We are a start-up building robots for demonstrations and research, and our first units have to be at work with partner sites this year. We need a full-size bipedal humanoid robot that can walk among people, wave to them and pour them a drink.

1. We will build 20 a year. Expect shapes to change after the first few robots, and the first one must not wait for long-lead tooling.
2. Adult height, between 1.6 and 2.0 m, and able to pass a 700 mm opening with its arms lowered.
3. At most 70 kg, so that two people can handle it.
4. It walks on level floors, stands on one leg, and can crouch and rise by itself.
5. It holds 2 kg in each hand with the arm straight out, and reaches at least 700 mm from shoulder to fingertip. The hands take hold of a cup and a bottle.
6. The head looks round, up and down. The robot sees what is in front of it, hears and speaks.
7. A 48 V battery system, to suit our chargers, with one hour of mixed use per charge.
8. Indoor, dry use.
9. It can be stopped from a button on its body and from one in the operator's hand, as a category 1 stop to IEC 60204-1.
10. We start and park it on a gantry. Two slings hang plumb from the spreader, 260 mm apart, and must take its whole weight clear of the head.
11. A failed joint or limb comes off with hand tools and without cutting a wire.
12. Seen from the front it must look finished, with its machinery covered.

**Design reasoning**

**What the legs have to carry**

I start from 56 kg for the robot and 4 kg in its hands, so 60 kg or 589 N on one foot. With thigh and shin both 385 mm, a knee bent by φ on one leg takes 589 × 0.385 × sin(φ/2) with the hip over the ankle. A joint rated at 70 N m holds that up to 36° of bend, and a 178 N m peak lifts it from 103°. A crouch on both legs to 135° asks at most 105 N m. The knee, the hip pitch and the waist pitch therefore share one large drive.

A single-stage planetary set is the first idea for that drive. At 10:1 and 90 %, a 1.25 N m motor gives 11 N m, so I would need a motor six times as strong. A strain wave set of 80:1 gives 1.25 × 80 × 0.7 = 70 N m at 405°/s in a unit 99 mm long. I make three sizes on one layout, the smallest with two motor lengths:

- Large: 70 N m rated, 178 peak; five units.
- Medium: 52 and 120; ten units for hip yaw and roll, waist yaw and roll, and the shoulders.
- Small: 31 and 70 at the ankles, 17 and 49 at elbow and arm twist; eight units.

Each unit is a module of its own, with a crossed roller bearing at its output, its own driver board, and a hollow centre for the cable. Links bolt to the output with six screws. On the small size these give 6 × 6.6 kN × 0.15 × 11.5 mm = 68 N m of friction against a 70 N m peak, so two dowels go in beside them on every size.

**A hip that folds forward**

Roll and pitch should cross at the hip centre, and the roll unit already fills that spot. A large unit on the pitch axis beside it would reach 46 + 99 = 145 mm from the hip centre. Inward there are only 92 mm to the robot's middle, and outward the thigh would almost double in half width. I put the pitch unit 165 mm down the thigh instead and drive the hip by a rod between two 45 mm levers. They form a parallelogram, so torque passes one to one. The price is rod force: at both ends of travel the lever arm shrinks to 45 × cos 65° = 19 mm, and 178 N m makes 9.4 kN. Rod, pins and trunnions are therefore alloy steel, running in PTFE-lined bushes.

At the ankle, one small unit on each axis would leave 31 N m for pitch. Two units in the shin, each with a rod to the heel, add up to 62 N m rated and 140 peak. That is continuous with the weight up to 105 mm ahead of the ankle. On the toe, at 187 mm, it takes 110 N m, which is for a step only.

Standing on one leg with the trunk upright asks about 54 N m of the hip roll by my mass estimates, against 52 rated and 120 peak. A few degrees of lean at the waist bring it under the rating. The hip yaw bearing sees √(178² + 120²) = 215 N m if both peaks meet; I estimate its static limit at 275 N m, still to be tested.

**Trunk, arms and head**

Waist yaw sits between the hip yaw units in one milled pelvis frame, with roll and pitch crossing above it. Both loaded arms held straight out ask about 45 N m of waist pitch with the trunk upright, and come close to its rated 70 at the full 20° of forward lean. The torso is a box of plates: floor, two sides that carry the shoulder units, a deck for the neck, and a tray for the electronics.

With 2 kg at 0.69 m the shoulder needs about 27 N m of its 52, and the elbow about 12 of 17. For wrists and neck I buy 40 mm strain wave servos of 5 N m. Wrist flexion uses about 4.6 of that, the tightest figure in the arm. Each hand has five self-locking screw drives and a small servo that swings the thumb.

**Twenty a year, and shapes that will change**

That volume rules out moulds and castings for the main pieces: every change would mean new tools. Links are milled from 7075 or 6061, round parts are turned, and the covers are printed in PA12, mostly with 2.5 mm walls, and painted. Printed halves scatter in size, so their 5 mm pegs enter 6.2 mm sockets and the seams are 0.6 mm. The waist has to bend 20° each way. A rubber bellows needs a mould; a stretch knit, cut flat and bonded to chest, back and a hoop on the waist bracket, does not.

**Power, leads and stopping**

A 48 V, 15 Ah pack of 720 Wh stands on the torso floor. Six buses of power and CAN run from driver to driver, mostly through the hollow joints. The leads are made on the bench, with ring lugs and small plugs that pass the 8 mm bores one at a time. All six motors of a leg at rated torque and speed give 2.44 kW, or 51 A before losses in windings and drivers. Both legs would take 102 A plus those losses, which can pass the pack's 110, so the motion computer holds the total to 105 A.

The joint units have no brakes, which saves length and mass in 23 of them. So the stop button and the radio receiver first command a crouch, and a safety relay opens both contactors 2 s later. A sudden loss of supply lets the robot sink, which is why it is started and parked on the gantry. Walking among people it could topple onto one, so the leg drivers short their motors' windings when power goes, to slow the fall. Until gantry trials show that it folds up without toppling, it walks only in slings left barely slack, since a longer drop would jerk the eyes and let it lean onto someone.

**Putting it together**

Joint units are built and run in aside. The waist yaw unit goes into the pelvis first, then each leg after its own yaw unit, then waist, torso frame and battery, neck, tray and arms. Most covers follow, with back and chest late; the eye bolts go in after the back, and the head last. To reach a joint I take off its cover, undo the terminals and unbolt the unit.

**Against the brief**

1. 20 a year without moulds for the shell: met. Only the rubber fingertips use one, a simple pressing mould. Work at partner sites this year isn't shown: I still need delivery times for the gear sets and motors, which are made to order.
2. Height: met, 1,780 mm in its stance and 1,801 with straight legs. Width: met, 586 mm with the arms hanging straight down; the relaxed stance, with the elbows out, is wider than 700 mm.
3. Mass: met at the 56 kg I design to. My tally of pieces could land nearer 60, so the first robot gets weighed.
4. Walking, one leg, crouch: the torques are there, in the deepest crouch above the rated figure and on one leg with the lean noted above; balance is to be tested, and until the gantry trials are passed it walks among people only in slings.
5. Reach: met, 807 mm. Payload: the arm's ratings cover it, but wrist flexion by only about 0.4 N m, so it is to be tested. Grip on the fingertips alone is marginal: 2 × 0.9 × 11 N = 19.8 N against 19.6 N, to be tested. Closing the hand round the object is safer. Above 1 kg the motion computer always closes it so, since a twofold margin leaves the fingertips 19.8 / 2 = 9.9 N. That closed grip is still to be tried with a cup, and with a bottle of 2 kg.
6. Head and senses: met, with 70° of yaw and 30° of pitch each way, a depth camera in the throat, microphones and a speaker. In the slings, and so among people until the gantry trials are passed, the head looks up and down but can't turn aside. So looking round stays open there. Upright, the turning head clears the slings by √(130² + 68²) − 101 = 46 mm, so a limit that bars turning only while it tips back has to be worked out.
7. 48 V: met. Whether it suits your chargers is an open question: the pack needs 13 × 4.2 = 54.6 V and at most 5 A, so I must ask for their output and plug. One hour: to be tested; it allows a mean of 720 W.
8. Indoor, dry: met. Fans draw air through open slots, so it is not for wet places.
9. Stop: laid out as category 1; to be tested on the finished circuit.
10. Gantry: met on spacing, with eyes 260 mm apart, rated 140 kg each. By estimate the slings pass about 57 mm from the upright head and about 20 mm at full head roll. Turned aside and tipped fully back at once, the head can touch them, so on the gantry the motion computer keeps it facing forward; to be checked.
11. Service: met for limbs and their joint units, and for the thumb's swing servo. Bonded into the hand, a failed one would mean changing the hand. So the palm clamps it against a rubber pad, with a thin bead of silicone that tears when the palm is pulled off, and the thumb's lower pin has a head 1 mm clear of its lug, by which a blade draws it out. With palm and pin off, and its leads unplugged from the hand controller, the servo comes off with the thumb, to whose base its shaft stays bonded. For finger drives and the wrist and neck servos, the way out for pins and plugs has yet to be worked out. The battery is built in, and changing it means taking the covers off.
12. Looks: missed from the front at hips, elbows, wrists and ankles, where black anodised metal stays in view; met elsewhere in front. Sleeves of the waist's knit must cover it. Still to be worked out are a cut that no joint catches, how their ends are held, and zips that let a limb still come off. They are to be tried over each joint's full travel, and at the wrist with 2 kg in the hand. The model doesn't have these sleeves. Behind, the neck sleeve ends 31 mm below the skull, because the roll servo needs that room when the head tips back.

Other weak spots must be settled before release: joint ranges hold one axis at a time, and only the motion computer keeps links apart where they combine. The arm meets the torso before its full 22° of inward roll. The ankle loses some pitch when it is rolled. Cable cores that twist in shoulder, arm and forearm are wearing parts. The links need combined limits, and the cores a twisting test that sets when to change them.

design.py (build123d, millimetres) builds the pieces and their assembly, and ends with product, the parts list, where each made piece names the folder of its shop programs. Part 1 of 5:

FILE: design.py
"""Full-size bipedal humanoid with 44 driven axes: 1780 mm, 56 kg.

Each limb link is drawn round its own joint, for the left side, as it hangs in the straight standing pose:
x outward, -y forward, z up. Pelvis, waist, torso and head are drawn at their height above the floor.
"""

import math
from bisect import bisect
from collections import defaultdict
from dataclasses import dataclass, replace
from functools import cache
from itertools import accumulate

from build123d import *


# ---------------------------------------------------------------- skeleton
HEIGHT = 1780
SPINE_Y = 5  # the plane of the hip, waist and neck yaw axes
HIP_X, THIGH, SHIN, ANKLE_Z = 92, 385, 385, 72
WAIST_Y, WAIST_Z = -37, 1110  # where waist roll and pitch cross
SHOULDER_X, SHOULDER_Y, SHOULDER_Z = 239, 12, 1432
UPPER_ARM, FOREARM = 265, 272
WRIST_OFFSET, WRIST_DROP = 41, 46  # from wrist flexion down to wrist deviation, and from there to the hand
NECK_Z = 1585  # where neck pitch and roll cross

# The stance: degrees from the straight pose, about each link's own x, y or z, on the left side.
STANCE = {"hip roll": -3, "hip pitch": -12, "knee": 26, "ankle pitch": -14, "ankle roll": 3,
          "shoulder pitch": 20, "shoulder roll": -18, "arm twist": -18, "elbow": -37, "forearm twist": 22, "wrist flexion": -2,
          "finger": 8, "thumb": 50, "thumb swing": 25}
RIGHT_STANCE = {**STANCE, "shoulder roll": -19, "elbow": -35, "forearm twist": 10, "wrist flexion": -3, "thumb swing": 60}
HIP_Z = ANKLE_Z + math.cos(math.radians(STANCE["hip roll"])) * (
    THIGH * math.cos(math.radians(STANCE["hip pitch"])) + SHIN * math.cos(math.radians(STANCE["ankle pitch"])))

# ---------------------------------------------------------------- screws and fits
PITCH = {2: 0.4, 2.5: 0.45, 3: 0.5, 4: 0.7, 5: 0.8, 6: 1, 8: 1.25, 10: 1.5}  # ISO 261 coarse
TAP_DRILL = {2: 1.6, 2.5: 2.05, 3: 2.5, 4: 3.3, 5: 4.2, 6: 5, 8: 6.8, 10: 8.5}
CLEAR = {2: 2.4, 2.5: 2.9, 3: 3.4, 4: 4.5, 5: 5.5, 6: 6.6, 10: 11}  # ISO 273 medium
HEAD = {2: 3.8, 2.5: 4.5, 3: 5.5, 4: 7, 5: 8.5, 6: 10, 10: 16}  # ISO 4762; a head is as high as the thread is wide
KEY = {2: 1.5, 2.5: 2, 3: 2.5, 4: 3, 5: 4, 6: 5, 10: 8}
COUNTERBORE = {2: 4.3, 2.5: 5, 3: 6.2, 4: 7.5, 5: 9, 6: 10.5, 10: 16.5}
BUTTON_HEAD = {5: (9.5, 2.75, 3), 6: (10.5, 3.3, 4)}  # ISO 7380: diameter, height, key
SLIP, BOND, PRESS, LEAD_IN = 0.03, 0.06, 0.04, 0.4  # pilot clearance, glue gap, interference, chamfer
END_PLAY, MOUTH = 0.05, 0.3  # at each flange of a pair of bushes; chamfer of a milled seat
BUSH_BEND, BUSH_MOUTH = 1, 1.2  # ISO 3547: the radius under a wrapped bush's flange, and its seat's chamfer
DOWEL_D, DOWEL_L = 4, 10  # ISO 8734, m6
TIGHT = -0.02  # a hole that keeps a dowel
DOWEL_TIGHT, DOWEL_FREE = DOWEL_D + TIGHT, DOWEL_D + 0.04  # reamed, in the piece that keeps it and in the one that comes off


# ---------------------------------------------------------------- joint units
SEAL_SEAT, NUT_FRONT, NUT_THREAD, NUT_PITCH = 4, 2.5, 7, 1
HUB_NUT_T, HUB_PITCH, HUB_RELIEF = 4, 0.75, 1.5
CASE_PLAY = 0.06  # of the motor housing in a link's ring
CLIP_GROOVE, CLIP_END = (13.4, 1.1), 2.5  # DIN 471 for 14 mm; how far the rotor shaft stands out of the wave generator
CODE_DISC, CODE_DISC_Z = (17, 29.5, 1.5), 0.7  # bore, outside, thickness; from the motor housing's wall
DISC_THREAD, DISC_PITCH, DISC_NUT_L, DISC_RELIEF, PEG_SLOT = 15, 0.5, 3.7, 0.9, (3.5, 1.2)  # slot: wide, deep
RING_MAGNET, TUBE_BUSH = (14, 1.5), (8, 4, 0.6)  # outside, thickness; bore, length, flange
CUP_BOSS_T, SHIELD_T, CASE_WALL, CLOSING_GRIP = 3, 2, 2, 3.8
SHIELD_RIM, THREAD_SUNK = (2.5, 2.5), 4  # wide, high; how far under its face the gear housing's threads begin
ROTOR_BEARING = (15, 24, 5)  # 6802
WAVE_SEAT, SHAFT_BORE, SHAFT_SHOULDER, BEARING_LIP = 14, 12, 17.5, 21.5
TUBE_D, TUBE_BORE = 11, 9
BOARD_T, BOARD_GAP, BOARD_HOLE, BOARD_RIM, CAP_ROOM, CAP_T, CAP_GRIP = 1.6, 3.5, RING_MAGNET[0] + 0.6, 1.2, 5.2, 1.2, 3.6
# By the board's diameter
MOTOR_LEADS = {50: (1.6, 4.8, 3.7), 70: (3, 7.2, 5)}  # where the motor's three leads are soldered: hole, pitch, from the edge
TERMINALS, BRANCH_TERMINAL = {50: (5.5, 19.5), 70: (7, 26.5)}, (14.3, 15.6)  # the M3 plus terminal, with minus opposite; the fused M2 one on the small board
TERMINAL_HOLES = {50: (4.4, 4.4, 3), 70: (3.2, 3.2)}
CAN_SOCKETS = {50: [(-13.2, 15), (17.2, 8.5)], 70: [(-17, 23), (17, 23)]}
PLUG_BAY = {50: 11, 70: 18}  # y from which the cap's top is open
BOARD_LUG = {50: 7, 70: 9.5}  # half the width of the two lugs that it is screwed to
END_COVER_ROOM, END_COVER_T = 4, 2  # at the knees: room above the cap for lugs and plugs, and wall
GEAR_EFFICIENCY = 0.7
PILOT = 1.5  # a link's recess on the output hub


@dataclass(frozen=True)
class Unit:
    """A size of joint unit. Its z runs from the output face into the case."""
    size: int  # of the strain wave set
    ratio: int
    spline: tuple  # circular spline: outside, width, bolt circle, screw, screw length
    cup: tuple  # flexspline: diameter, length, boss, boss bore
    boss: tuple  # the flexspline's eight screws: bolt circle, screw length, clamp ring thickness; how far its boss is let into the hub
    output: tuple  # the link's six screws and two dowels: bolt circle, screw, screw length, grip in the link
    bearing: tuple  # crossed roller: bore, outside, width
    seal: tuple  # bore, outside, width
    motor: tuple  # outside, stack, end winding, stator bore, rotor bore
    case: tuple  # screw, screw length, thickness of the link's ring, number of screws
    nose: int  # thread of the bearing nut
    board: int  # diameter of the driver board
    rating: tuple  # motor N m, motor rpm, gear set rated N m, joint peak N m
    grams: tuple  # circular spline, flexspline, wave generator, stator, rotor, bearing outer, bearing inner
    variant: str = ""  # in the names of the pieces that a longer motor changes

    z_bearing = NUT_FRONT + SEAL_SEAT + 0.5
    z_seal = property(lambda u: min(NUT_FRONT, u.z_bearing - u.seal[2] - 0.25))
    z_ring = property(lambda u: u.z_bearing + u.bearing[2])
    z_hub = property(lambda u: u.z_ring + HUB_NUT_T)
    z_cup = property(lambda u: u.z_hub - u.boss[3])
    z_spline = property(lambda u: u.z_cup + u.cup[1])
    z_shield = property(lambda u: u.z_spline + u.spline[1])
    z_split = property(lambda u: u.z_shield + SHIELD_T)
    z_flange = property(lambda u: u.z_shield + SHIELD_T + u.spline[3] + 3)
    z_stack = property(lambda u: u.z_shield + 8)
    z_stack_end = property(lambda u: u.z_stack + u.motor[1])
    z_wall = property(lambda u: u.z_stack_end + u.motor[2] + 1 + CASE_WALL)
    z_board = property(lambda u: u.z_wall + BOARD_GAP)
    z_disc_nut = property(lambda u: u.z_wall + CODE_DISC_Z + CODE_DISC[2] - DISC_NUT_L)
    z_rear_bearing = property(lambda u: u.z_disc_nut - ROTOR_BEARING[2])
    z_tube = property(lambda u: u.z_board + BOARD_T + 1.3)
    length = property(lambda u: u.z_board + BOARD_T + CAP_ROOM + CAP_T)
    rated = property(lambda u: min(math.floor(u.rating[0] * u.ratio * GEAR_EFFICIENCY), u.rating[2]))
    case_d = property(lambda u: u.motor[0] + 2 * CASE_WALL)
    case_pcd = property(lambda u: u.spline[0] + 2 * u.case[0])
    flange_d = property(lambda u: u.spline[0] + 4 * u.case[0])
    plate = property(lambda u: u.output[3] + u.output[1] + 0.5)  # how far a link's plate stands out from the output face
    hub_r = property(lambda u: u.seal[0] / 2 + 3.5)
    hub_thread = property(lambda u: u.bearing[0] - 1)
    dowels = property(lambda u: bolt_circle(u.output[0], 2, 90))
    output_holes = property(lambda u: bolt_circle(u.output[0], 2) + bolt_circle(u.output[0], 4, 45))
    boss_holes = property(lambda u: bolt_circle(u.boss[0], 8, 22.5))
    closing_holes = property(lambda u: bolt_circle(u.case_pcd, 2, 90))
    spline_holes = property(lambda u: bolt_circle(u.spline[2], 12))
    case_holes = property(lambda u: bolt_circle(u.case_pcd, u.case[3], 90 + 180 / u.case[3]))
    cover_holes = property(lambda u: both([polar(u.case_pcd / 2, -30)]))
    board_holes = property(lambda u: bolt_circle(u.board - 7, 2))
    plug = property(lambda u: TERMINALS[u.board][1])
    phase_leads = property(lambda u: (0, MOTOR_LEADS[u.board][2] - u.board / 2))
    motor_name = property(lambda u: f"{u.size}{u.variant}")


SMALL = Unit(17, 100, (60, 6.5, 54, 3, 16), (43.2, 19.4, 27.2, 13), (20, 12, 3, 0), (23, 4, 10, 3), (30, 55, 10), (35, 42, 4), (50, 8, 4, 35, 26),
             (3, 25, 8, 6), 60, 50, (0.25, 5000, 31, 49), (75, 28, 45, 83, 32, 71, 49))
MEDIUM = Unit(20, 160, (70, 7.5, 62, 3, 16), (50.8, 21.3, 32, 16), (24, 16, 4, 2), (32, 5, 12, 4), (40, 65, 10), (45, 52, 4), (60, 10, 4.5, 43, 33),
              (3, 25, 8, 12), 72, 50, (0.5, 4800, 52, 120), (130, 38, 84, 138, 54, 93, 67))
LARGE = Unit(25, 80, (85, 10, 75, 4, 20), (63.5, 21.8, 40, 20), (30, 16, 4, 2), (40, 6, 16, 5), (50, 80, 13), (55, 63, 5), (70, 18, 5, 51, 40),
             (4, 30, 10, 6), 88, 70, (1.25, 5400, 82, 178), (210, 56, 126, 271, 112, 157, 113))
ANKLE = replace(SMALL, motor=(50, 14, 4, 35, 26), rating=(0.5, 5000, 31, 70), grams=(75, 28, 45, 128, 56, 71, 49), variant=" long")
END_TURNS = 6  # how much smaller than the stack the end winding is formed: 1.2 clear of the circular spline's screws

# Bought miniature strain wave servo of neck and wrists, and its brackets
MINI_D, MINI_L, MINI_BORE, MINI_PILOT, MINI_OUTPUT_D = 40, 44, 6, 10, 26
MINI_OUTPUT_PCD, MINI_CASE_PCD, MINI_PLATE = 19, 30, 6
MINI_REACH, NECK_REACH = 30, 42  # from an output face to the next axis
MINI_SOCKET, MINI_SOCKET_R, MINI_SOCKET_Z = (9, 5), 17, 20  # one on each side: its mouth, the radius of its floor, from the output face
MINI_OFFSET = 24  # from an axis to the bracket's plate beside it
CABLE_BUSH, BORE_LINER = (8, 10, 4), (TUBE_BORE, 9.5, 5)  # bore, outside, length
MINI_RATING = {"rated": 5, "peak": 11, "speed": 250, "brake": False}

# ---------------------------------------------------------------- frames
HIP_YAW_Z, HIP_ROLL_Y, HIP_BRACKET_T, HIP_FLANGE_T = 95, 18, 18, 8  # output faces, from the hip centre; the bracket behind each
HIP_FACE_D, HIP_FACE_Y, HIP_CABLE_Z = 85, -73, 66
HIP_BRACKET_FRONT = [(35, 86, 10), (24, 37, 14), (41, 13, 40), (41, -41, 40)]  # half of it: x, z
HIP_BRACKET_BACK = [(46, -42), (66, -8, 20), (66, 46, 30), (37, 82, 14), (37, 100)]  # y, z
HIP_CHANNEL = (23, 17)  # behind, for the screws and the cable: half width at the axis and at the top
HIP_POCKET, EAR_HOLE = (10, 24, 48, 81, 1.5), (143, 942, 5)  # beside the bracket's rib: x from, x to, z from, z to, deep; in the pelvis's ears: x, z, diameter
HIP_CAP_SCREW_Z, HIP_CAP_CABLE_Z = 72, 82  # from the roll unit's output face
PELVIS_W, PELVIS_Z0, PELVIS_Z1, PELVIS_LUG_Y, PELVIS_LUG_X = 300, 925, 1000, 54, 46
CROSS_X0, CROSS_X1, TRUNNION_X, LINK_T = 43.5, 55, 66, 7
CROSS_BARREL, CROSS_LUGS = (83, 92, 14), (14, 18, -30)  # bore, outside, y of its open end; half the inner lug's height, the outer lug's top and bottom
CROSS_WEB = (CROSS_X1, 48, 5)  # the web across its open end: half width, height, thickness
HIP_CRANK, HIP_CRANK_ANGLE, HIP_DRIVE_Z, LEG_OUTPUT_X = 45, -35, -165, 43.5
HIP_PIN, TRUNNION_L = 14, 21  # pins of hip axis and rod; how far a trunnion is pressed in
PIN_HEAD, TRUNNION_COLLAR, SHIM = (17, 1.5), (23, 2), (20, 1)  # outside, thickness
CHEEK_Z, CHEEK_H, CHEEK_GRIP, CHEEK_Y, TONGUE = -97, 24, 26, (-30, 10), (14, 3)  # tongue: wide, high
CHEEK_SCREWS, TONGUE_PLAY = [(-19, CHEEK_Z), (-1, CHEEK_Z)], 0.08
THIGH_RING_R, THIGH_WEB, THIGH_TOP_Y, RIB = 56, 26, 30, 4
ANKLE_DRIVE_Z, ANKLE_OUTPUT_X, ANKLE_CRANK, ANKLE_CRANK_ANGLE = (-119, -195), 41, 48, -8
SHIN_TOP, SHIN_BACK, SHIN_CABLE_WAY, ANKLE_CROSS, ANKLE_EAR = -69, 14, (-30, -157), 28, 9
ANKLE_PIN, ROLL_PIN, ROLL_PIN_SEAT = 12, (8, 50), 7.94  # the pitch pin; the roll pin, which passes through it; its hole in the cross, reamed 5/16 inch
BALL_D, BALL_STAND, BALL_SHANK = 14, 8, 32
STUD, STUD_COLLAR, CRANK_STUD, HEEL_STUD = 8, 13, 7, 12  # a rod end's thread and collar; its stud's length in steel and in aluminium
ROD_D, ROD_END, ROD_THREAD = 9, 19, 14  # an ankle rod: diameter, length of its threaded ends, and how far they are screwed in
SOLE_T, FOOT_PLATE_T, FORCE_SENSOR = 4, 6, (60, 20, 48)  # sensor: diameter, height, bolt circle
WAIST_FOOT, WAIST_REACH, SHOULDER_REACH, ELBOW_REACH, YOKE_OUTPUT_X = 17, 62, 67, 91, 37
FLOOR_Z, DECK_Z, DECK_T, TRAY_Y, TRAY_T = 1178, 1469, 10, 53, 3
TRAY_CABLE_WAY, POST_SCREW_SUNK = (29, 1264), 5
FOREARM_WEB = (26, 35.5, 16)  # x from, x to, half depth
WRIST_BOWL, WRIST_NECK, WRIST_FLANGE = (58, 40), (20, 13), (44, 4)  # diameter, and the height of its top above the hand
WRIST_EAR, WRIST_WAY, WRIST_LEAD_Z, WRIST_LINK_WAY, DEVIATION_CLOCK = 14.5, 8, 20, 24, 45  # the ear's radius; the lead's bore and holes


# ---------------------------------------------------------------- hand
@dataclass(frozen=True)
class Digit:
    """Lever and root are a radius and an angle about the knuckle of the open digit"""
    name: str
    lengths: tuple  # first and second segment
    lever: tuple  # where the screw drive pushes
    root: tuple  # the coupler's fixed pivot
    splay: int  # how far it opens past its base
    variant: str = ""  # in the names of the pieces that another length changes


# With 100 N in the drive, a finger's tip presses with 5 to 11 N. The thumb opposes all four, so it curls less, and presses with 11 to 16 N.
FINGER, THUMB = Digit("Finger", (40, 22), (10, 45), (7, -45), 0), Digit("Thumb", (25, 12), (11.2, 40), (4.5, -60), 45)
FINGERS = {"index": FINGER, "middle": replace(FINGER, lengths=(47, 22), variant=" long"), "ring": FINGER,
           "little": replace(FINGER, lengths=(31, 22), variant=" short")}
FINGER_PITCH, FINGER_W, FINGER_R, KNUCKLE_Z, PALM_X = 20, 14, 7.5, -133, -9
TIP_L, TIP_PEG = 22, ((0, 4.5, 0), (-16, 3, 1))  # sections of the peg in the rubber tip: z, half width, lean
PIN_D, PIN_SEAT, PIN_FREE, COUPLER_T, PLAY = 2, 1.95, 2.3, 1.5, 0.25  # a solid pin's drilled seat and a printed running hole, both in nylon
COUPLER_ARM, COUPLER_STUD, STUD_SEAT = (7.5, 215), (3, 12, 5), 2.9  # radius and angle on the second segment; ISO 2341: diameter, length, head
LEVER_T, LEVER_W, LEVER_EYE, LEVER_TANG = 3, 7.4, 2.7, 14
SCREW_DRIVE, DRIVE_TAIL, TAIL_EYE = (12, 40), (7, 60), (5, 3)  # across, long; x, z of its tail pin from the knuckle; its eye: wide, out
THUMB_AXIS, THUMB_SPINE, THUMB_OUT, THUMB_Z, THUMB_TILT = (-10, -FINGER_PITCH), (5.5, -88, -55), 32, -118, 14  # spine: radius, z from, z to
THUMB_SWING, THUMB_HEEL, THUMB_W = (-5, 85), (18, 2), 16  # its range; its heel: reach, radius
THUMB_BAY, THUMB_LUG = (-2.5, -12, -110), 6  # the hand's corner is recessed up to x and y, and down to z; the lug of the lower pivot
HAND_PLUG, HAND_PLUG_X, HAND_PLUG_Z = (10, 14, 9), 21, -20  # stem, head, height of the head
PALM_GROOVE_Z, PALM_PAD_T, FINGER_PAD = (-68, -78, -88), 3, (10, 11, 1.5)  # a finger's pad: wide, long, thick

# ---------------------------------------------------------------- skin
WALL, SEAM, BOSS_D, WELL_D = 2.5, 0.6, 8.6, 6.2
PEG_D, WELL_HOLE = 5, 3.9  # with room for the scatter of large printed halves
# Rows: z, x from, x to, y front, y back, fullness in front, fullness behind and, on the chest, how far the row sweeps up at its sides
HEAD_ROWS = [(1536, -48, 48, -72, 86, 2.8, 1.7), (1565, -58, 58, -79, 94, 2.8, 1.7), (1601, -68, 68, -85, 100, 2.7, 1.8),
             (1648, -78, 78, -88, 105, 2.6, 2), (1695, -83, 83, -86, 106, 2.5, 2.2), (1727, -80, 80, -76, 99, 2.4, 2.2),
             (1752, -67, 67, -57, 83, 2.3, 2.2), (1770, -42, 42, -31, 57, 2.1, 2.1), (1778, -19, 19, -8, 33, 2, 2),
             (HEIGHT, -4, 4, 8, 17, 2, 2)]
JAW = [(-60, 1535), (20, 1563, 60), (120, 1625), (120, 1535)]  # the lower edge of the white sides: y, z
VISOR_EDGE = [(37, 1530), (73, 1790)]  # the flat sides of visor and skull: x, z
NECK_D, NECK_TOP, NECK_WALL, NECK_SLANT = 92, 1577, 3, (1553, 27)  # slant of the rim, inside the head: its middle, degrees
CREASE_ROW, BREAST_LEVEL = (1306, -187, 187, -137, 131, 2.9, 3.1, 80), 0.42  # the share of the half width over which the breast's crease runs level
RIB_ROWS = [(1150, -141, 141, -110, 124, 2.5, 2.5, 0), (1196, -157, 157, -117, 127, 2.5, 2.7, 14), (1250, -177, 177, -125, 130, 2.6, 2.9, 42), CREASE_ROW]
CHEST_ROWS = [CREASE_ROW, (1350, -187, 187, -128, 131, 3, 3.1, 58), (1395, -186, 186, -115, 127, 3.1, 3.2, 35), (1432, -185, 185, -101, 118, 3.1, 3.1, 17),
              (1458, -182, 182, -86, 107, 2.9, 2.9, 6), (1477, -175, 175, -73, 96, 2.4, 2.4, 0), (1501, -129, 129, -50, 80, 2.3, 2.3, 0),
              (1522, -82, 82, -14, 58, 2.6, 2.6, 0)]
FLANK = [(130, 1140), (193, 1380)]  # the flat facet under each arm: x, z
# The arch under the breast, at the outer and the inner edge of its bevel: x, y, z, radius
ARCH = ([(135, -55, 1140, 0), (98, -104, 1196, 200), (58, -127, 1251, 22)], [(116, -58, 1140, 0), (85, -99, 1186, 200), (50, -119, 1234, 14)])
HEM = [(200, 1168), (124, 1168), (62, 1252, 24)]  # up to here the chest is thick, and the waist cover is bonded to it: x, z
COLLAR = [(46, 1430, 14), (84, 1530)]
# The collar's dish, at its lip and round its field: x, y, z, radius
DISH = ([(82, -36, 1530, 0), (45, -102, 1431, 13)], [(62, -33, 1530, 0), (40, -71, 1450, 10)])
SCOOP = {1487: [(19, -70), (22, -40, 30), (46, 2)], 1524: [(68, -70), (70, -40, 30), (77, 2)]}  # under the neck, at its floor and its top: x, y
ARMHOLE = (94, 1332, 1474)  # width, bottom, top
WINDOW = (90, 22, 1473)  # width, height, z
WAIST_ARCS = [(220, 8.5), (75, 70), (170, 11.5)]  # the waist from its middle out to its side: radius and angle of each arc
WAIST_MIDDLE, WAIST_FLAT = 50, 2.4  # the flats in its middle and between two arcs
WAIST_FRONT, WAIST_BACK = (-96, 7), (117, 0)  # y at the belt, and how far it leans out
PELVIS_ROWS = [(902, -50, 50, -58, 66, 4, 3.5), (912, -68, 68, -75, 82, 4, 3.5), (950, -108, 108, -86, 102, 3.4, 3),
               (985, -136, 136, -92, 113, 3, 2.8), (1010, -143, 143, -95, 118, 2.9, 2.7), (1045, -138, 138, -98, 120, 2.8, 2.7),
               (1082, -132, 132, -98, 120, 2.7, 2.7)]
BELT_Z, BELT_DIP, BELT_BAND = 1076, 26, 7
SHIELD_BAND = [(47, 922, 20), (90, 1004), (104, 1004), (104, 895)]
THIGH_ROWS = [(-372, -58, 58, -72, 44, 3.2, 3.6), (-310, -63, 63, -82, 54, 3, 3.4), (-230, -73, 73, -86, 68, 2.8, 3.4),
              (-150, -80, 80, -85, 82, 2.8, 3.4), (-70, -81, 82, -78, 88, 2.9, 3.2), (0, -81, 83, -72, 88, 3, 3.2),
              (40, -77, 81, -66, 84, 3, 3), (66, -69, 73, -58, 76, 3, 3)]
# Rows of a shield round a joint: x, radius about the axis, then y, z and radius of the lobe that it runs out to
KNEE_ROWS = [(-59, 43, -8, 100, 26), (-53, 50, -12, 100, 42), (-42, 59, -14, 100, 54), (-24, 65, -14, 100, 62), (0, 67, -14, 100, 65),
             (24, 65, -14, 100, 62), (42, 59, -14, 100, 54), (53, 49, -12, 100, 42), (59, 38, -8, 100, 26)]
KNEE_CAP_TOP, KNEE_CAP_BACK, KNEE_PLAY = -286, 14, 1.2
THIGH_END = -349  # the thigh cover's lower edge
SHIN_ROWS = [(-388, -41, 41, -38, 54, 2.5, 4.8), (-330, -43, 43, -45, 61, 2.4, 5.8), (-285, -46, 46, -52, 64, 2.3, 5.8),
             (-225, -52, 52, -59, 68, 2.2, 5.6), (-160, -57, 58, -63, 72, 2.1, 5.2), (-95, -62, 63, -64, 68, 2.1, 4.2),
             (-50, -66, 65, -62, 58, 2.3, 3.4), (-16, -67, 65, -58, 54, 2.6, 3.4)]
SHIN_FACE = [(-26, -400), (-51, -215, 900), (-55, -40)]  # the flat facet down its front: y, z
SHIN_NOTCH = [(35, -82, 30), (51, -48, 80), (59, -20), (59, 0)]  # the U between its wings: x, z
SHIN_WING, WING_STEP = [(-70, -50), (-21, -115, 200), (28, -160, 200), (90, -180), (90, 0), (-70, 0)], 1.5  # the outer wing lies back from the calf: y, z
ARM_CREASE = [(-44, -18), (-6, -38), (-17, -73), (-12, -115), (-14, -172)]  # x, z
THIGH_CREASE, CUFF_LINE_Z = [(-36, 20), (-42, -120), (-41, -250), (-30, -325)], -214  # seen from the side: y, z
TRIM_DOTS = [(45, 1565), (53, 1617), (67, 1716)]  # x, z
THIGH_SCOOP, SHIN_SCOOP = 17, 27  # degrees from each link's axis that stay clear behind the folded knee
# The shoe's contours above its plate: height, then half width and y of toe, ball, waist, quarter and heel
SHOE_ROWS = [(0, (33, -187), (57, -140), (47, -10), (49, 68), (30, 107)), (8, (31, -176), (55, -131), (46, -8), (48, 67), (29, 106)),
             (20, (26, -151), (49, -112), (44, -4), (45, 64), (27, 102)), (34, (22, -118), (42, -84), (40, 2), (40, 60), (23, 96)),
             (54, (17, -66), (33, -38), (33, 12), (32, 54), (17, 85))]
SHOE_RADII = (1, 1.2, 8, 0.9, 0.8)  # of those five corners, in half widths
SHOE_MOUTH = [(-82, 0), (-52, -18, 14), (-24, -30, 20), (36, -29, 20), (68, -14, 12), (120, -14), (120, 0)]  # its top edge: y, z from the ankle
ARM_SEAM, FOREARM_SEAM = -172, -203
ARM_ROWS = [(ARM_SEAM + SEAM, -45, 45, -40, 47, 2.2, 2.3), (-120, -48, 48, -47, 53, 2.3, 2.8), (-65, -49, 50, -49, 55, 2.4, 2.8),
            (-25, -52, 54, -56, 56, 2.5, 2.6), (5, -53, 54, -56, 56, 2.6, 2.6), (28, -46, 46, -52, 52, 2.6, 2.6),
            (44, -31, 31, -39, 39, 2.4, 2.4), (52, -14, 14, -19, 19, 2.1, 2.1), (54, -3, 3, -4, 4, 2, 2)]
ARM_CUFF_ROWS = [(18, -45, 46, -40, 44, 2.6, 3.4), (55, -45, 46, -40, 45, 2.4, 3), (UPPER_ARM + ARM_SEAM - SEAM, -45, 45, -40, 47, 2.2, 2.3)]
ELBOW_ROWS = [(-50, 26, 3, 84, 7), (-46.5, 30, 3, 84, 12), (-40, 34, 3, 84, 20), (-29, 39, 5, 84, 28), (-15, 39, 8, 84, 31), (5, 39, 8, 84, 31),
              (20, 37, 6, 84, 29), (34.5, 34.5, 2, 84, 24)]
ELBOW_SIDE = [(-49, -60), (-49, 36, 200), (-42, 95)]  # the cover's flat inner side runs up into the arm's: x, z
ELBOW_TOP, CUFF_BAND_Z = 83, 81  # the cover's top; the cuff's edge on the inner side
ELBOW_RAMP = [(-50, -75), (28, -30, 6), (60, -42)]  # the black lid in the forearm's top: y, z
FOREARM_ROWS = [(FOREARM_SEAM + SEAM, -42, 42, -41, 42, 2.3, 2.3), (-140, -47, 48, -42, 46, 2.4, 2.4), (-80, -51, 52, -38, 49, 2.6, 2.6),
                (-40, -51, 53, -38, 49, 2.7, 2.7), (-2, -50, 52, -38, 46, 2.8, 2.8)]
WRIST_CHEEK = [(17, -272, 12), (56, -216)]  # the cuff's two cheeks taper down: x, z
WRIST_CUFF_ROWS = [(-274, -37, 37, -37, 37, 2.4, 2.4), (-240, -41, 41, -40, 41, 2.4, 2.4), (FOREARM_SEAM - SEAM, -42, 42, -41, 42, 2.3, 2.3)]
HAND_ROWS = [(-141, -30, 19.5, -42.5, 44, 4.6, 4.6), (-120, -33, 22, -43, 44.5, 4, 3.8), (-95, -35, 24, -44.5, 45, 3.3, 3.3),
             (-70, -34, 24, -44, 44, 3.3, 3.3), (-50, -28, 22, -39, 37, 3.2, 2.8), (-34, -22, 18, -32, 27, 3.2, 2.5), (-22, -17, 17, -22, 20, 2.4, 2.2),
             (-8, -16, 16, -17, 17, 2, 2)]
PALM_HEEL, PALM_Z = (-18.5, -56), (-123, -25)  # the thick part of the palm: x, and how far down; the palm's ends
WRIST_COLLAR = [(25.5, 0, 3), (25.5, -12, 5), (12, -22)]  # radius, z

# Where front and rear halves meet
THIGH_SEAM_Y, SHIN_SEAM_Y, PELVIS_SEAM_Y, CHEST_SEAM_Y, ARM_SEAM_Y, FOREARM_SEAM_Y = 2, 4, 16, 16, -6, 4

# Cover screws (x, z), all driven from behind: into the frame, and into the front half
THIGH_FIXINGS, THIGH_TIES = [(0, -250), (0, CHEEK_Z)], [(-60, -228), (60, -228), (-69, -119), (71, -119)]
CALF_FIXINGS, SHIN_SADDLE = [(-12, -157), (12, -157)], (-28, -96, -91)  # a rib of the front half astride the frame: y of its tips, z from, z to
SHIN_FIXINGS, SHIN_TIES = [(0, -262), (0, -305)], [(-42, -256), (42, -256), (-52, -155), (52, -155)]
ARM_FIXINGS, ARM_TIES = [(0, -58), (0, -92)], [(-36, -80), (36, -80), (-36, -148), (36, -148)]
FOREARM_FIXINGS, FOREARM_TIES = [(31, -88), (31, -138)], [(-38, -95), (-33, -165), (42, -112)]
PELVIS_TIES = [(-124, 1036), (124, 1036), (-22, 914), (22, 914)]
CHEST_FIXING_Z, CHEST_TIES = (1222, 1396), [(-134, 1215), (134, 1215), (-162, 1318), (162, 1318), (-100, 1490), (100, 1490)]
KNEE_FIXINGS, KNEE_GUARD_FIXINGS = [(-14, -295), (14, -295)], [(-15, -74), (15, -74)]
FOOT_FIXINGS = [(-39, -130), (39, -130), (-30, 84), (30, 84)]  # x, y, from below
CUFF_FIXINGS, ELBOW_FIXINGS, ELBOW_GUARD_FIXINGS = [(-13, 71), (13, 71)], [(-16, 48), (16, 48)], [(-9, -79), (-9, -86)]  # y, z, from the inner side
HOOP_FIXINGS, HOOP_TIES = ([(-x, 1087), (x, 1087)] for x in (44, 115))


# ================================================================ features
CUT, KEEP = Mode.SUBTRACT, Mode.INTERSECT
FAR = 400  # beyond any piece


def polar(radius, angle, centre=(0, 0)):
    return centre[0] + radius * math.cos(math.radians(angle)), centre[1] + radius * math.sin(math.radians(angle))


def bolt_circle(diameter, count, start=0, centre=(0, 0)):
    return [polar(diameter / 2, start + 360 * k / count, centre) for k in range(count)]


def both(half):
    """Points or corners, followed by their mirror images across u = 0."""
    return [*half, *[(-u, *rest) for u, *rest in reversed(half)]]


def rim(corners):
    """A closed wire through corners (x, y, z, radius)."""
    ends, edges = [], []
    for before, corner, after in zip([corners[-1], *corners[:-1]], corners, [*corners[1:], corners[0]]):
        at = Vector(corner[:3])
        back, on = (Vector(before[:3]) - at).normalized(), (Vector(after[:3]) - at).normalized()
        radius, half = corner[3], math.radians(back.get_angle(on)) / 2
        ends.append((at + back * radius / math.tan(half), at + on * radius / math.tan(half)))
        if radius:
            edges.append(Edge.make_three_point_arc(ends[-1][0], at + (back + on).normalized() * (radius / math.sin(half) - radius), ends[-1][1]))
    edges += [Edge.make_line(a[1], b[0]) for a, b in zip(ends, [*ends[1:], ends[0]]) if (a[1] - b[0]).length > 1e-5]
    return Wire(edges)


def outline(corners):
    """A sketch through corners (u, v) or (u, v, radius)."""
    return Face(rim([(u, v, 0, radius[0] if radius else 0) for u, v, *radius in corners]))


def block(u0, u1, v0, v1, radius=0):
    return outline([(u0, v0, radius), (u1, v0, radius), (u1, v1, radius), (u0, v1, radius)])


def disc(diameter, centre=(0, 0)):
    return Face(Wire.make_circle(diameter / 2, Plane((*centre, 0))))


def lobes(*circles):
    """A sketch like a belt run anticlockwise round circles (u, v, radius); it passes inside those with a negative radius."""
    lines = []
    for a, b in zip(circles, [*circles[1:], circles[0]]):
        angle = math.degrees(math.atan2(b[1] - a[1], b[0] - a[0]) - math.acos((a[2] - b[2]) / math.dist(a[:2], b[:2])))
        lines.append(Edge.make_line(polar(a[2], angle, a), polar(b[2], angle, b)))
    return Face(Wire([*lines, *[Edge.make_tangent_arc(a @ 1, a % 1, b @ 0) for a, b in zip(lines, [*lines[1:], lines[0]])]]))


def plane(axis, at):
    """The sketch plane across an axis: (u, v) is (y, z) across x, (x, z) across y and (x, y) across z."""
    return {"x": Plane.YZ.offset(at), "y": Plane.XZ.offset(-at), "z": Plane.XY.offset(at)}[axis] if isinstance(axis, str) else axis.offset(at)


def prism(axis, sketch, start, end):
    return Solid.extrude(plane(axis, start) * sketch, plane(axis, end).origin - plane(axis, start).origin)


def pad(axis, sketches, start, end, mode=Mode.ADD):
    """Extrudes sketches along an axis, or along a plane's normal, in the part that is being built."""
    way = plane(axis, end).origin - plane(axis, start).origin
    extrude([plane(axis, start) * s for s in (sketches if isinstance(sketches, list) else [sketches])], way.length, way.normalized(), mode=mode)


def holes(axis, points, diameter, start, end):
    pad(axis, [disc(diameter, p) for p in points], start, end, CUT)


def tapped(axis, points, size, start, end):
    """Blind threads from start to end, with the tap drill's hole running on beyond them."""
    holes(axis, points, size, start, end)
    holes(axis, points, TAP_DRILL[size], start, end + math.copysign(3 * PITCH[size], end - start))


def dowel_holes(axis, points, start, way):
    """Blind holes that keep dowels; they end in the drill's point."""
    end, r = start + way * (DOWEL_L / 2 + 1), DOWEL_TIGHT / 2
    holes(axis, points, DOWEL_TIGHT, start, end)
    inward = plane(axis, end).origin - plane(axis, start).origin
    add([Solid.make_cone(r, 0, 0.6 * r, Plane(plane(axis, end).from_local_coords(p), z_dir=inward)) for p in points], mode=CUT)


def seats(axis, points, diameter, start, end, mouth=MOUTH):
    """Bores with a lead-in at start."""
    holes(axis, points, diameter, start, end)
    face = plane(axis, start)
    inward = plane(axis, end).origin - face.origin
    add([Solid.make_cone(diameter / 2 + mouth, diameter / 2 - mouth, 2 * mouth, Plane(face.from_local_coords(p), z_dir=inward)) for p in points], mode=CUT)


def turn(profile, mode=Mode.ADD):
    """Revolves corners (diameter, z) or (diameter, z, chamfer) about z."""
    points, corners = [Vector(c[0] / 2, c[1]) for c in profile], []
    for k, (at, corner) in enumerate(zip(points, profile)):
        sides = points[k - 1], points[(k + 1) % len(points)]
        corners += [at + (p - at).normalized() * corner[2] for p in sides] if len(corner) > 2 else [at]
    revolve(Plane.XZ * Face(Wire.make_polygon(corners)), Axis.Z, mode=mode)


def ring(bore, outside, z0, z1):
    with BuildPart() as part:
        turn([(bore, z0), (outside, z0), (outside, z1), (bore, z1)])
    return part.part


def other_hand(piece):
    with BuildPart() as part:
        mirror(piece, Plane.YZ)
    return part.part


# ================================================================ sculpted bodies
def section(z, x0, x1, y0, y1, front, back, sweep=0):
    """A closed curve at height z, which rises by sweep toward both sides. Fullness 2 is an ellipse, 4 nearly square."""
    points = []
    for quarter, power in enumerate((back, front, front, back)):
        turns = [math.radians(90 * (quarter + 1 + k / 90)) for k in range(91)]
        swell = lambda v: math.copysign(abs(round(v, 12)) ** (2 / power), v)
        fine = [Vector((x0 + x1 + (x1 - x0) * swell(math.cos(t))) / 2, (y0 + y1 + (y1 - y0) * swell(math.sin(t))) / 2, z) for t in turns]
        run = [0, *accumulate((b - a).length for a, b in zip(fine, fine[1:]))]
        for s in (run[-1] * k / 6 for k in range(6)):
            i = bisect(run, s) - 1
            points.append(fine[i] + (fine[i + 1] - fine[i]) * ((s - run[i]) / (run[i + 1] - run[i])))
    points = [p + Vector(0, 0, sweep * max((abs(p.X) / x1 - BREAST_LEVEL) / (1 - BREAST_LEVEL), 0) ** 1.5) for p in points]
    return Wire([Edge.make_spline(points, periodic=True, parameters=list(range(25)))])


def even(rows):
    """Rows at even steps, on curves that pass through the given ones and never overshoot them."""
    steps = [math.hypot(b[0] - a[0], max(abs(v - u) for u, v in zip(a[1:5], b[1:5]))) for a, b in zip(rows, rows[1:])]
    rates = [[(v - u) / h for u, v in zip(a, b)] for a, b, h in zip(rows, rows[1:], steps)]
    slopes = [rates[0], *([2 * p * q / (p + q) if p * q > 0 else 0 for p, q in zip(a, b)] for a, b in zip(rates, rates[1:])), rates[-1]]
    out, count = [], 2 * len(rows)
    for i in range(count):
        s, k = i * sum(steps) / (count - 1), 0
        while k < len(steps) - 1 and s > steps[k]:
            s, k = s - steps[k], k + 1
        t, h = s / steps[k], steps[k]
        out.append([(1 + 2 * t) * (1 - t) ** 2 * a + t * (1 - t) ** 2 * h * p + t * t * (3 - 2 * t) * b + t * t * (t - 1) * h * q
                    for a, b, p, q in zip(rows[k], rows[k + 1], slopes[k], slopes[k + 1])])
    return out


def body(rows, wall=0.0, below=0.0, above=0.0, then=None):
    """A smooth solid through rows; then: more rows, which go on from a crease at the last one.
    With a wall it is the room inside, whose ends lie further out by below and above."""
    rows = even(rows)
    crease = len(rows)
    rows += even(then)[1:] if then else []
    if wall:
        near = [(rows[max(k - 1, 0)], rows[min(k + 1, len(rows) - 1)]) for k in range(len(rows))]
        slopes = [[(b[i] - a[i]) / (b[0] - a[0]) * (-1) ** i for i in range(1, 5)] for a, b in near]
        lifts = [-below, *[wall * math.sin(math.atan(sum(flare) / 4)) for flare in slopes[1:-1]], above]
        for row, flare, lift in zip(rows, slopes, lifts):
            row[0] += lift
            for i, s in enumerate(flare, 1):
                row[i] -= (wall * math.hypot(1, s) - lift * s) * (-1) ** i
    sections = [section(*row) for row in rows]
    if not then:
        return Solid.make_loft(sections)
    skins = [Shell.make_loft(run).face() for run in (sections[:crease], sections[crease - 1:])]
    return Solid(Shell([Face(sections[0]), *skins, Face(sections[-1])]))


def shield(rows, wall=0.0, before=0.0, beyond=0.0):
    """A smooth solid along a joint's axis, x: round where the next link swings, and running out to a lobe on its own link.
    With a wall it is the room inside, whose ends lie further out by before and beyond."""
    rows, sections = even(rows), []
    for k, (x, r, y, z, lobe) in enumerate(rows):
        a, b = rows[max(k - 1, 0)], rows[min(k + 1, len(rows) - 1)]
        r, lobe = (v - wall * math.hypot(1, (b[i] - a[i]) / (b[0] - a[0])) for i, v in ((1, r), (4, lobe)))
        sections.append((plane("x", x - before * (k == 0) + beyond * (k == len(rows) - 1)) * lobes((0, 0, r), (y, z, lobe))).outer_wire())
    return Solid.make_loft(sections)


def bevelled(outer, inner, back=None):
    """What a bevel takes out of a shell from the front. Its edges are the left half's corners (x, y, z, radius); it goes on straight to y = back."""
    flat = lambda corners, y: [(x, y, z, r) for x, _, z, r in corners]
    return Solid.make_loft([rim(both(c)) for c in (flat(outer, -FAR), outer, inner, *[flat(inner, back)] * (back is not None))], ruled=True)


# ================================================================ joint units
def make_gear_housing(u):
    """Seats the output bearing, and centres circular spline and end shield in one bore; the bearing nut screws onto its nose."""
    outside, seat, room = u.spline[0], u.bearing[1], round(u.cup[0] + 2.5)
    nose, waist = u.z_bearing + 0.2, (u.z_ring + 3, u.z_spline - 8)
    with BuildPart() as part:
        turn([(seat, nose, LEAD_IN), (u.nose, nose, 0.8), (u.nose, nose + NUT_THREAD), (u.nose - 1.6, nose + NUT_THREAD), (u.nose - 1.6, waist[0]),
              (room + 4, waist[0]), (room + 4, waist[1]), (outside, waist[1]), (outside, u.z_spline - 3), (u.flange_d, u.z_spline - 3, LEAD_IN),
              (u.flange_d, u.z_split, LEAD_IN), (outside, u.z_split, LEAD_IN), (outside, u.z_spline), (room, u.z_spline), (room, u.z_ring), (seat, u.z_ring)])
        holes("z", u.spline_holes, u.spline[3], waist[1], u.z_spline)
        for points, size in ((u.case_holes, u.case[0]), (u.closing_holes, 2)):
            holes("z", points, size, u.z_spline - 3, u.z_split)
            holes("z", points, CLEAR[size], u.z_split - THREAD_SUNK, u.z_split)
    return part.part


def make_bearing_nut(u):
    """Clamps the bearing's outer ring and carries the lip seal; two flats take the spanner."""
    thread, end = u.nose, u.z_bearing + NUT_THREAD + 0.5
    with BuildPart() as part:
        turn([(u.seal[1], NUT_FRONT, LEAD_IN), (thread + 4, NUT_FRONT, 1), (thread + 4, end, LEAD_IN), (thread, end), (thread, u.z_bearing),
              (u.bearing[1] - 8, u.z_bearing), (u.bearing[1] - 8, u.z_bearing - 0.5), (u.seal[1], u.z_bearing - 0.5)])
        pad("z", [block(-FAR, FAR, s * (thread / 2 - 3), s * FAR) for s in (1, -1)], NUT_FRONT, NUT_FRONT + 2.5, CUT)
    return part.part


def make_output_hub(u):
    """The link is screwed and dowelled to its face, the flexspline screwed to its back; the hub nut clamps the bearing's inner ring on it."""
    seat, root, relief, size = u.bearing[0] - 0.01, u.hub_thread - 1.2, u.z_ring - 1, u.output[1]
    spigot, tip, recess = u.cup[3] - SLIP, u.z_cup + CUP_BOSS_T - 0.3, u.cup[2] + SLIP
    pilot = [(recess, u.z_hub, 0.3), (recess, u.z_cup)] if u.boss[3] else [(spigot, u.z_cup), (spigot, tip, 0.3)]
    with BuildPart() as part:
        turn([(TUBE_D + BOND, 0, LEAD_IN), (u.seal[0] - SLIP, 0, LEAD_IN), (u.seal[0] - SLIP, u.z_bearing), (seat, u.z_bearing), (seat, relief, 0.5),
              (root, relief), (root, relief + HUB_RELIEF), (u.hub_thread, relief + HUB_RELIEF), (u.hub_thread, u.z_hub, LEAD_IN), *pilot, (TUBE_D + BOND, pilot[1][1])])
        tapped("z", u.output_holes, size, 0, u.output[2] - u.output[3] + 2 * PITCH[size])
        tapped("z", u.boss_holes, size, u.z_cup, u.z_cup + CUP_BOSS_T + u.boss[2] - u.boss[1] - 2 * PITCH[size])
        dowel_holes("z", u.dowels, 0, 1)
    return part.part


def make_hub_nut(u):
    """Takes up whatever width the bearing's inner ring has; two holes take the pin spanner."""
    outside = u.bearing[0] + 10
    with BuildPart() as part:
        turn([(u.hub_thread, 0), (outside, 0, LEAD_IN), (outside, HUB_NUT_T, LEAD_IN), (u.hub_thread, HUB_NUT_T)])
        holes("z", bolt_circle(outside - 5, 2), 2.2, 0, HUB_NUT_T)
    return part.part


def make_clamp_ring(u):
    """Lies inside the cup, under the heads of the flexspline's screws."""
    bore, outside, thick = TUBE_D + 0.6, u.cup[2] - 0.2, u.boss[2]
    with BuildPart() as part:
        turn([(bore, 0, LEAD_IN), (outside, 0, LEAD_IN), (outside, thick, LEAD_IN), (bore, thick, LEAD_IN)])
        holes("z", u.boss_holes, CLEAR[u.output[1]], 0, thick)
    return part.part


def make_disc_nut():
    """Clamps the rear bearing's inner ring, and carries the bonded code disc. With the output held, a tube spanner in its slots sets it to 0.4 N m.
    Its thread's bore is 14.46, so it lifts off over the ring magnet."""
    flange, spigot, face, (wide, deep) = BEARING_LIP - 2, CODE_DISC[0] - BOND, DISC_NUT_L - CODE_DISC[2], PEG_SLOT
    with BuildPart() as part:
        turn([(DISC_THREAD, 0), (flange, 0, 1), (flange, face), (spigot, face), (spigot, DISC_NUT_L, 0.2), (DISC_THREAD, DISC_NUT_L)])
        pad("z", block(-flange, flange, -wide / 2, wide / 2), DISC_NUT_L - deep, DISC_NUT_L, CUT)
    return part.part


def make_tube_bush():
    """Its flange lies on the cable tube's end, z = 0."""
    bore, length, flange = TUBE_BUSH
    with BuildPart() as part:
        turn([(bore, flange - length), (TUBE_BORE, flange - length), (TUBE_BORE, 0), (TUBE_D, 0), (TUBE_D, flange), (bore, flange, 0.5)])
    return part.part


def make_cable_tube(u):
    """Keeps the cable off the rotor, and brings the output's angle to the driver board."""
    return ring(TUBE_BORE, TUBE_D, 1, u.z_tube)


def make_end_shield(u):
    """Carries the front rotor bearing, and keeps the grease from the motor. The gear housing centres it before its screws go in, and its rim,
    scalloped round their heads, centres the motor housing; both are finish-turned fits, H6/g6.
    The outer ring is set in retaining compound, which holds 3 kN when hot, against the wave generator's 150 N either way."""
    seat, top, pilot = ROTOR_BEARING[1] + SLIP, 1 + ROTOR_BEARING[2], u.spline[0] - SLIP
    inside, rim = u.spline[0] - 2 * SHIELD_RIM[0], SHIELD_T + SHIELD_RIM[1]
    with BuildPart() as part:
        turn([(BEARING_LIP, 0), (pilot, 0, 0.3), (pilot, rim, 0.3), (seat + 6, rim), (seat + 6, top, LEAD_IN), (seat, top, LEAD_IN), (seat, 1), (BEARING_LIP, 1)])
        pad("z", disc(inside) - disc(seat + 6), SHIELD_T, rim, CUT)
        holes("z", u.spline_holes, u.spline[0] - u.spline[2] + 2, SHIELD_T, rim)
        holes("z", u.spline_holes, CLEAR[u.spline[3]], 0, SHIELD_T)
    return part.part

def make_rotor_shaft(u):
    journal, seat, end, root = ROTOR_BEARING[0] + 0.01, u.motor[4] - BOND, u.z_disc_nut, DISC_THREAD - 0.7
    tight, tip, groove, flank = WAVE_SEAT + PRESS, u.z_spline - CLIP_END, CLIP_GROOVE[0], u.z_spline - CLIP_GROOVE[1]
    with BuildPart() as part:
        turn([(SHAFT_BORE, tip), (tight, tip, 0.3), (tight, flank), (groove, flank), (groove, u.z_spline), (tight, u.z_spline),
              (tight, u.z_shield - 0.5), (journal, u.z_shield - 0.5),
              (journal, u.z_stack - 2), (SHAFT_SHOULDER, u.z_stack - 2), (SHAFT_SHOULDER, u.z_stack - 1.4), (seat + 2, u.z_stack - 1.4), (seat + 2, u.z_stack),
              (seat, u.z_stack), (seat, u.z_stack_end - 0.2, LEAD_IN), (SHAFT_SHOULDER, u.z_stack_end - 0.2), (SHAFT_SHOULDER, u.z_rear_bearing),
              (journal, u.z_rear_bearing), (journal, end - 0.3), (root, end - 0.3), (root, end + DISC_RELIEF), (DISC_THREAD, end + DISC_RELIEF),
              (DISC_THREAD, end + DISC_NUT_L, 0.3), (SHAFT_BORE, end + DISC_NUT_L)])
    return part.part


def make_motor_housing(u):
    """Centred on the end shield's rim. It holds the stator, the rear rotor bearing and the driver board, and pilots in the link's ring.
    The bearing's outer ring slides in with retaining compound, which cures under the wave washer's preload; shaft and housing grow alike with heat."""
    stator, seat, heads = u.motor[0] + BOND, ROTOR_BEARING[1] + SLIP, u.z_flange - 2.5
    floor, mouth, lip, ledge = u.z_wall - CASE_WALL, u.z_stack_end + 1, u.z_disc_nut + 0.6, u.board - 13
    with BuildPart() as part:
        turn([(u.spline[0], u.z_split, LEAD_IN), (u.flange_d, u.z_split, LEAD_IN), (u.flange_d, u.z_flange, LEAD_IN), (u.case_d - CASE_PLAY, u.z_flange),
              (u.case_d - CASE_PLAY, u.z_board, LEAD_IN), (ledge, u.z_board), (ledge, u.z_wall), (BEARING_LIP, u.z_wall), (BEARING_LIP, lip), (seat, lip),
              (seat, mouth, LEAD_IN), (stator - 2, mouth), (stator - 2, u.z_stack_end), (stator, u.z_stack_end), (stator, heads, LEAD_IN), (u.spline[0], heads)])
        pad("z", disc(stator - 2) - disc(seat + 7), mouth, floor, CUT)  # room for the end winding
        holes("z", u.case_holes, CLEAR[u.case[0]], u.z_split, u.z_flange)
        holes("z", u.board_holes, 2.5, floor, u.z_board)
        holes("z", u.closing_holes, CLEAR[2], u.z_split, u.z_flange)
        holes("z", u.closing_holes, COUNTERBORE[2], u.z_split + CLOSING_GRIP, u.z_flange)
        for s in (-1, 1):  # the board lies only on its bare rim and on two lugs
            bay = (disc(u.board - 2 * BOARD_RIM) & block(-FAR, FAR, s * BOARD_LUG[u.board], s * FAR)).face()
            pad("z", bay.fillet_2d(2, bay.vertices()), u.z_wall, u.z_board, CUT)
        half = MOTOR_LEADS[u.board][1] + 3
        pad("z", block(-half, half, u.phase_leads[1] - 1.8, u.phase_leads[1] + 4, 2), floor, u.z_board, CUT)
    return part.part


def make_driver_cap(board):
    """Covers the driver board; the same two screws hold both. Its top is open over terminals and sockets, so the leads go on with the cap on."""
    points, top, (x, y) = bolt_circle(board - 7, 2), CAP_ROOM + CAP_T, CAN_SOCKETS[board][1]
    with BuildPart() as part:
        turn([(0, top), (board + 3, top, 0.5), (board + 3, 0.3 - BOARD_T), (board + 0.6, 0.3 - BOARD_T), (board + 0.6, CAP_ROOM), (0, CAP_ROOM)])
        pad("z", [lobes((x, 0, 3.4), (x + math.copysign(1.4, x), 0, 3)) for x, _ in points], 0, CAP_ROOM)
        holes("z", points, CLEAR[2.5], 0, top)
        holes("z", points, COUNTERBORE[2.5], CAP_GRIP, top)
        pad("z", block(-7, 7, -6, FAR, 5), 1, top, CUT)
        for bay in (block(-FAR, FAR, PLUG_BAY[board], FAR), block(x - 4, FAR, y - 3.5, FAR, 1)):
            pad("z", (bay & disc(board + 0.6)).face(), CAP_ROOM, top, CUT)
        pad("y", block(-5, 5, 1.4, CAP_ROOM), -FAR, 0, CUT)
    return part.part


def make_end_cover(u):
    """Closes the driver's end of a unit that no other cover lies over. It slips onto the motor housing, and its two feet are screwed to the link's ring."""
    bore, room, foot, skirt = u.case_d + 0.5, u.length + END_COVER_ROOM, u.z_flange + u.case[2], u.z_board - 5
    outside, top = bore + 2 * END_COVER_T, room + END_COVER_T
    with BuildPart() as part:
        pad("z", [lobes((0, 0, 12), (*p, 3.6)) for p in u.cover_holes], foot, skirt)
        pad("z", disc(FAR) - disc(outside), foot + WALL, skirt, CUT)
        turn([(0, skirt), (outside, skirt), (outside, top, 1.5), (0, top)])
        holes("z", [(0, 0)], bore, foot, u.length + 0.2)
        holes("z", [(0, 0)], u.board, foot, room)
        pad("y", block(-4.5, 4.5, foot, u.length - 0.6, 2), -FAR, 0, CUT)  # the sleeved lead fills this
        holes("z", u.cover_holes, CLEAR[3], foot, foot + WALL)
    return part.part


def make_driver_board(board):
    hole, pitch, edge = MOTOR_LEADS[board]
    with BuildPart() as part:
        with BuildSketch():
            Circle(board / 2)
            Circle(BOARD_HOLE / 2, mode=CUT)
            with Locations(*bolt_circle(board - 7, 2)):
                Circle(2.7 / 2, mode=CUT)
            with Locations(*[(k * pitch, edge - board / 2) for k in (-1, 0, 1)]):
                Circle(hole / 2, mode=CUT)
            for at, d in zip([*both([TERMINALS[board]]), BRANCH_TERMINAL], TERMINAL_HOLES[board]):
                with Locations(at):
                    Circle(d / 2, mode=CUT)
        extrude(amount=BOARD_T)
    return part.part


def make_circular_spline(u):
    """The gear set is drawn without its teeth, and its wave generator round"""
    with BuildPart() as part:
        add(ring(u.cup[0] + 0.3, u.spline[0] - SLIP, u.z_spline, u.z_shield))
        holes("z", u.spline_holes, CLEAR[u.spline[3]], u.z_spline, u.z_shield)
    return part.part


def make_flexspline(u):
    (cup, _, boss, bore), floor = u.cup, u.z_cup + CUP_BOSS_T
    with BuildPart() as part:
        turn([(bore, u.z_cup), (boss, u.z_cup), (boss, floor - 0.5), (cup, floor - 0.5), (cup, u.z_shield - 0.5), (cup - 1.2, u.z_shield - 0.5),
              (cup - 1.2, floor), (bore, floor)])
        holes("z", u.boss_holes, CLEAR[u.output[1]], u.z_cup, floor)
    return part.part


def make_stator(u):
    outside, _, winding, bore, _ = u.motor
    with BuildPart() as part:
        add(ring(bore, outside, u.z_stack, u.z_stack_end))
        add(ring(bore + 1, outside - END_TURNS, u.z_stack - winding, u.z_stack_end + winding))
    return part.part


def output_seat(u, at, depth=None, sunk=True):
    """What a link has where it is screwed to a unit's output: pilot recess, screw holes, dowel holes and cable bore."""
    back = -(depth or u.plate)
    seats(at, [(0, 0)], u.seal[0], PILOT, 0)
    holes(at, [(0, 0)], BORE_LINER[1], back, 0)
    holes(at, u.output_holes, CLEAR[u.output[1]], back, 0)
    if sunk:
        holes(at, u.output_holes, COUNTERBORE[u.output[1]], back, -u.output[3])
    holes(at, u.dowels, DOWEL_FREE, back, 0)


def case_seat(u, at, covered=False):
    """What a link has where it carries a unit by its flange: pilot bore, screw holes and, if need be, the threads for an end cover."""
    seats(at, [(0, 0)], u.case_d, u.z_flange, u.z_flange + u.case[2])
    holes(at, u.case_holes, CLEAR[u.case[0]], u.z_flange, u.z_flange + u.case[2])
    if covered:
        holes(at, u.cover_holes, 3, u.z_flange, u.z_flange + u.case[2])


# ================================================================ standard parts
def make_cap_screw(size, length):
    with BuildPart() as part:
        turn([(0, -length), (size, -length), (size, 0), (HEAD[size], 0), (HEAD[size], size), (0, size)])
        pad("z", hexagon(KEY[size]), size / 2, size, CUT)
    return part.part


def hexagon(across_flats):
    return outline(bolt_circle(across_flats / math.cos(math.pi / 6), 6))


def make_button_screw(size, length):
    head, height, key = BUTTON_HEAD[size]
    with BuildPart() as part:
        turn([(0, -length), (size, -length), (size, 0), (head, 0), (head, 0.6), (key + 1.5, height), (0, height)])
        pad("z", hexagon(key), 1, height, CUT)
    return part.part


def make_set_screw():
    with BuildPart() as part:
        turn([(0, -10), (5, -10, 0.6), (5, 0), (0, 0)])
        pad("z", hexagon(2.5), -3, 0, CUT)
    return part.part


def make_nut(size, across_flats, height):
    with BuildPart() as part:
        pad("z", hexagon(across_flats) - disc(size), 0, height)
    return part.part


def make_circlip():
    with BuildPart() as part:
        pad("z", [disc(16.8, (0, 0.4)), block(-5, 5, -10.2, -4) & disc(20.4)], 0, 1)
        pad("z", [disc(CLIP_GROOVE[0]), block(-1.65, 1.65, -FAR, 0)], 0, 1, CUT)
        holes("z", both([(3.35, -7.8)]), 1.7, 0, 1)
    return part.part


def make_grommet():
    with BuildPart() as part:
        turn([(8, -2), (16, -2, 1), (16, 0), (12, 0), (12, TRAY_T), (16, TRAY_T), (16, TRAY_T + 2, 1), (8, TRAY_T + 2)])
    return part.part


def make_tapping_screw(length):
    with BuildPart() as part:
        turn([(0, -length), (0.6, -length), (2.9, 2.3 - length), (2.9, 0), (5.5, 0), (5.5, 2.4, 1), (0, 2.4)])
    return part.part


def make_dowel(diameter, length):
    end = min(0.6, 0.15 * diameter)
    with BuildPart() as part:
        turn([(0, 0), (diameter, 0, end), (diameter, length, end), (0, length)])
    return part.part


def make_eye_bolt():
    """DIN 580 M8; its collar seats on z = 0."""
    with BuildPart() as part:
        turn([(0, -13), (8, -13), (8, 0), (20, 0), (20, 6, 2), (0, 6)])
        with Locations(Plane((0, 0, 18.1), X, Y)):
            Torus(14, 4)
    return part.part


def make_bush(bore, length, flange):
    """Its flange, 1 thick, lies on z = 0."""
    with BuildPart() as part:
        turn([(bore, 0), (flange, 0), (flange, 1), (bore + 2, 1), (bore + 2, length), (bore, length)])
        fillet(part.edges().filter_by(GeomType.CIRCLE).group_by(Axis.Z)[1].sort_by(SortBy.RADIUS)[0], BUSH_BEND)
    return part.part


def make_ball_stud(length):
    """The ball of a studded rod end; its stud points up. The hexagon that it is tightened by is drawn round"""
    with BuildPart() as part:
        Sphere(BALL_D / 2)
        turn([(0, 0), (STUD, 0), (STUD, BALL_STAND - 1.5), (STUD_COLLAR, BALL_STAND - 1.5), (STUD_COLLAR, BALL_STAND), (STUD, BALL_STAND),
              (STUD, BALL_STAND + length), (0, BALL_STAND + length)])
    return part.part


def make_ball_socket():
    """The eye lies across x, the tapped shank points down."""
    with BuildPart() as part:
        pad("x", lobes((0, 0, 11), (0, -15, 4)), -3, 3)
        pad("z", disc(12), -BALL_SHANK, -14)
        Sphere(BALL_D / 2 + 0.04, mode=CUT)
        holes("z", [(0, 0)], STUD, -BALL_SHANK, 1 + ROD_THREAD - BALL_SHANK)
    return part.part


MINI_OUTPUT_HOLES, MINI_CASE_HOLES = bolt_circle(MINI_OUTPUT_PCD, 4, 45), bolt_circle(MINI_CASE_PCD, 4, 45)


def make_mini_case():
    wide, high = MINI_SOCKET
    with BuildPart() as part:
        turn([(MINI_OUTPUT_D + 0.1, 1), (MINI_D, 1, 1), (MINI_D, MINI_L, 1), (MINI_PILOT - SLIP, MINI_L), (MINI_PILOT - SLIP, MINI_L + PILOT),
              (MINI_BORE, MINI_L + PILOT), (MINI_BORE, 8.05), (MINI_OUTPUT_D + 2.1, 8.05), (MINI_OUTPUT_D + 2.1, 3.95), (MINI_OUTPUT_D + 0.1, 3.95)])
        holes("z", MINI_CASE_HOLES, 3, MINI_L - 6.5, MINI_L)
        for s in (-1, 1):
            pad("y", block(-wide / 2, wide / 2, MINI_SOCKET_Z - high / 2, MINI_SOCKET_Z + high / 2, 1), s * MINI_SOCKET_R, s * MINI_D, CUT)
    return part.part


def make_mini_output():
    with BuildPart() as part:
        turn([(MINI_BORE, -PILOT), (MINI_PILOT - SLIP, -PILOT), (MINI_PILOT - SLIP, 0), (MINI_OUTPUT_D, 0), (MINI_OUTPUT_D, 4), (MINI_OUTPUT_D + 2, 4),
              (MINI_OUTPUT_D + 2, 8), (MINI_BORE, 8)])
        holes("z", MINI_OUTPUT_HOLES, 3, 0, 6.5)
    return part.part


def make_box_unit(size, thread, points):
    """A bought unit in its case, standing on z = 0, with tapped holes in its base."""
    with BuildPart() as part:
        pad("z", block(-size[0] / 2, size[0] / 2, -size[1] / 2, size[1] / 2, 3), 0, size[2])
        holes("z", points, thread, 0, 2.5 * thread)
    return part.part
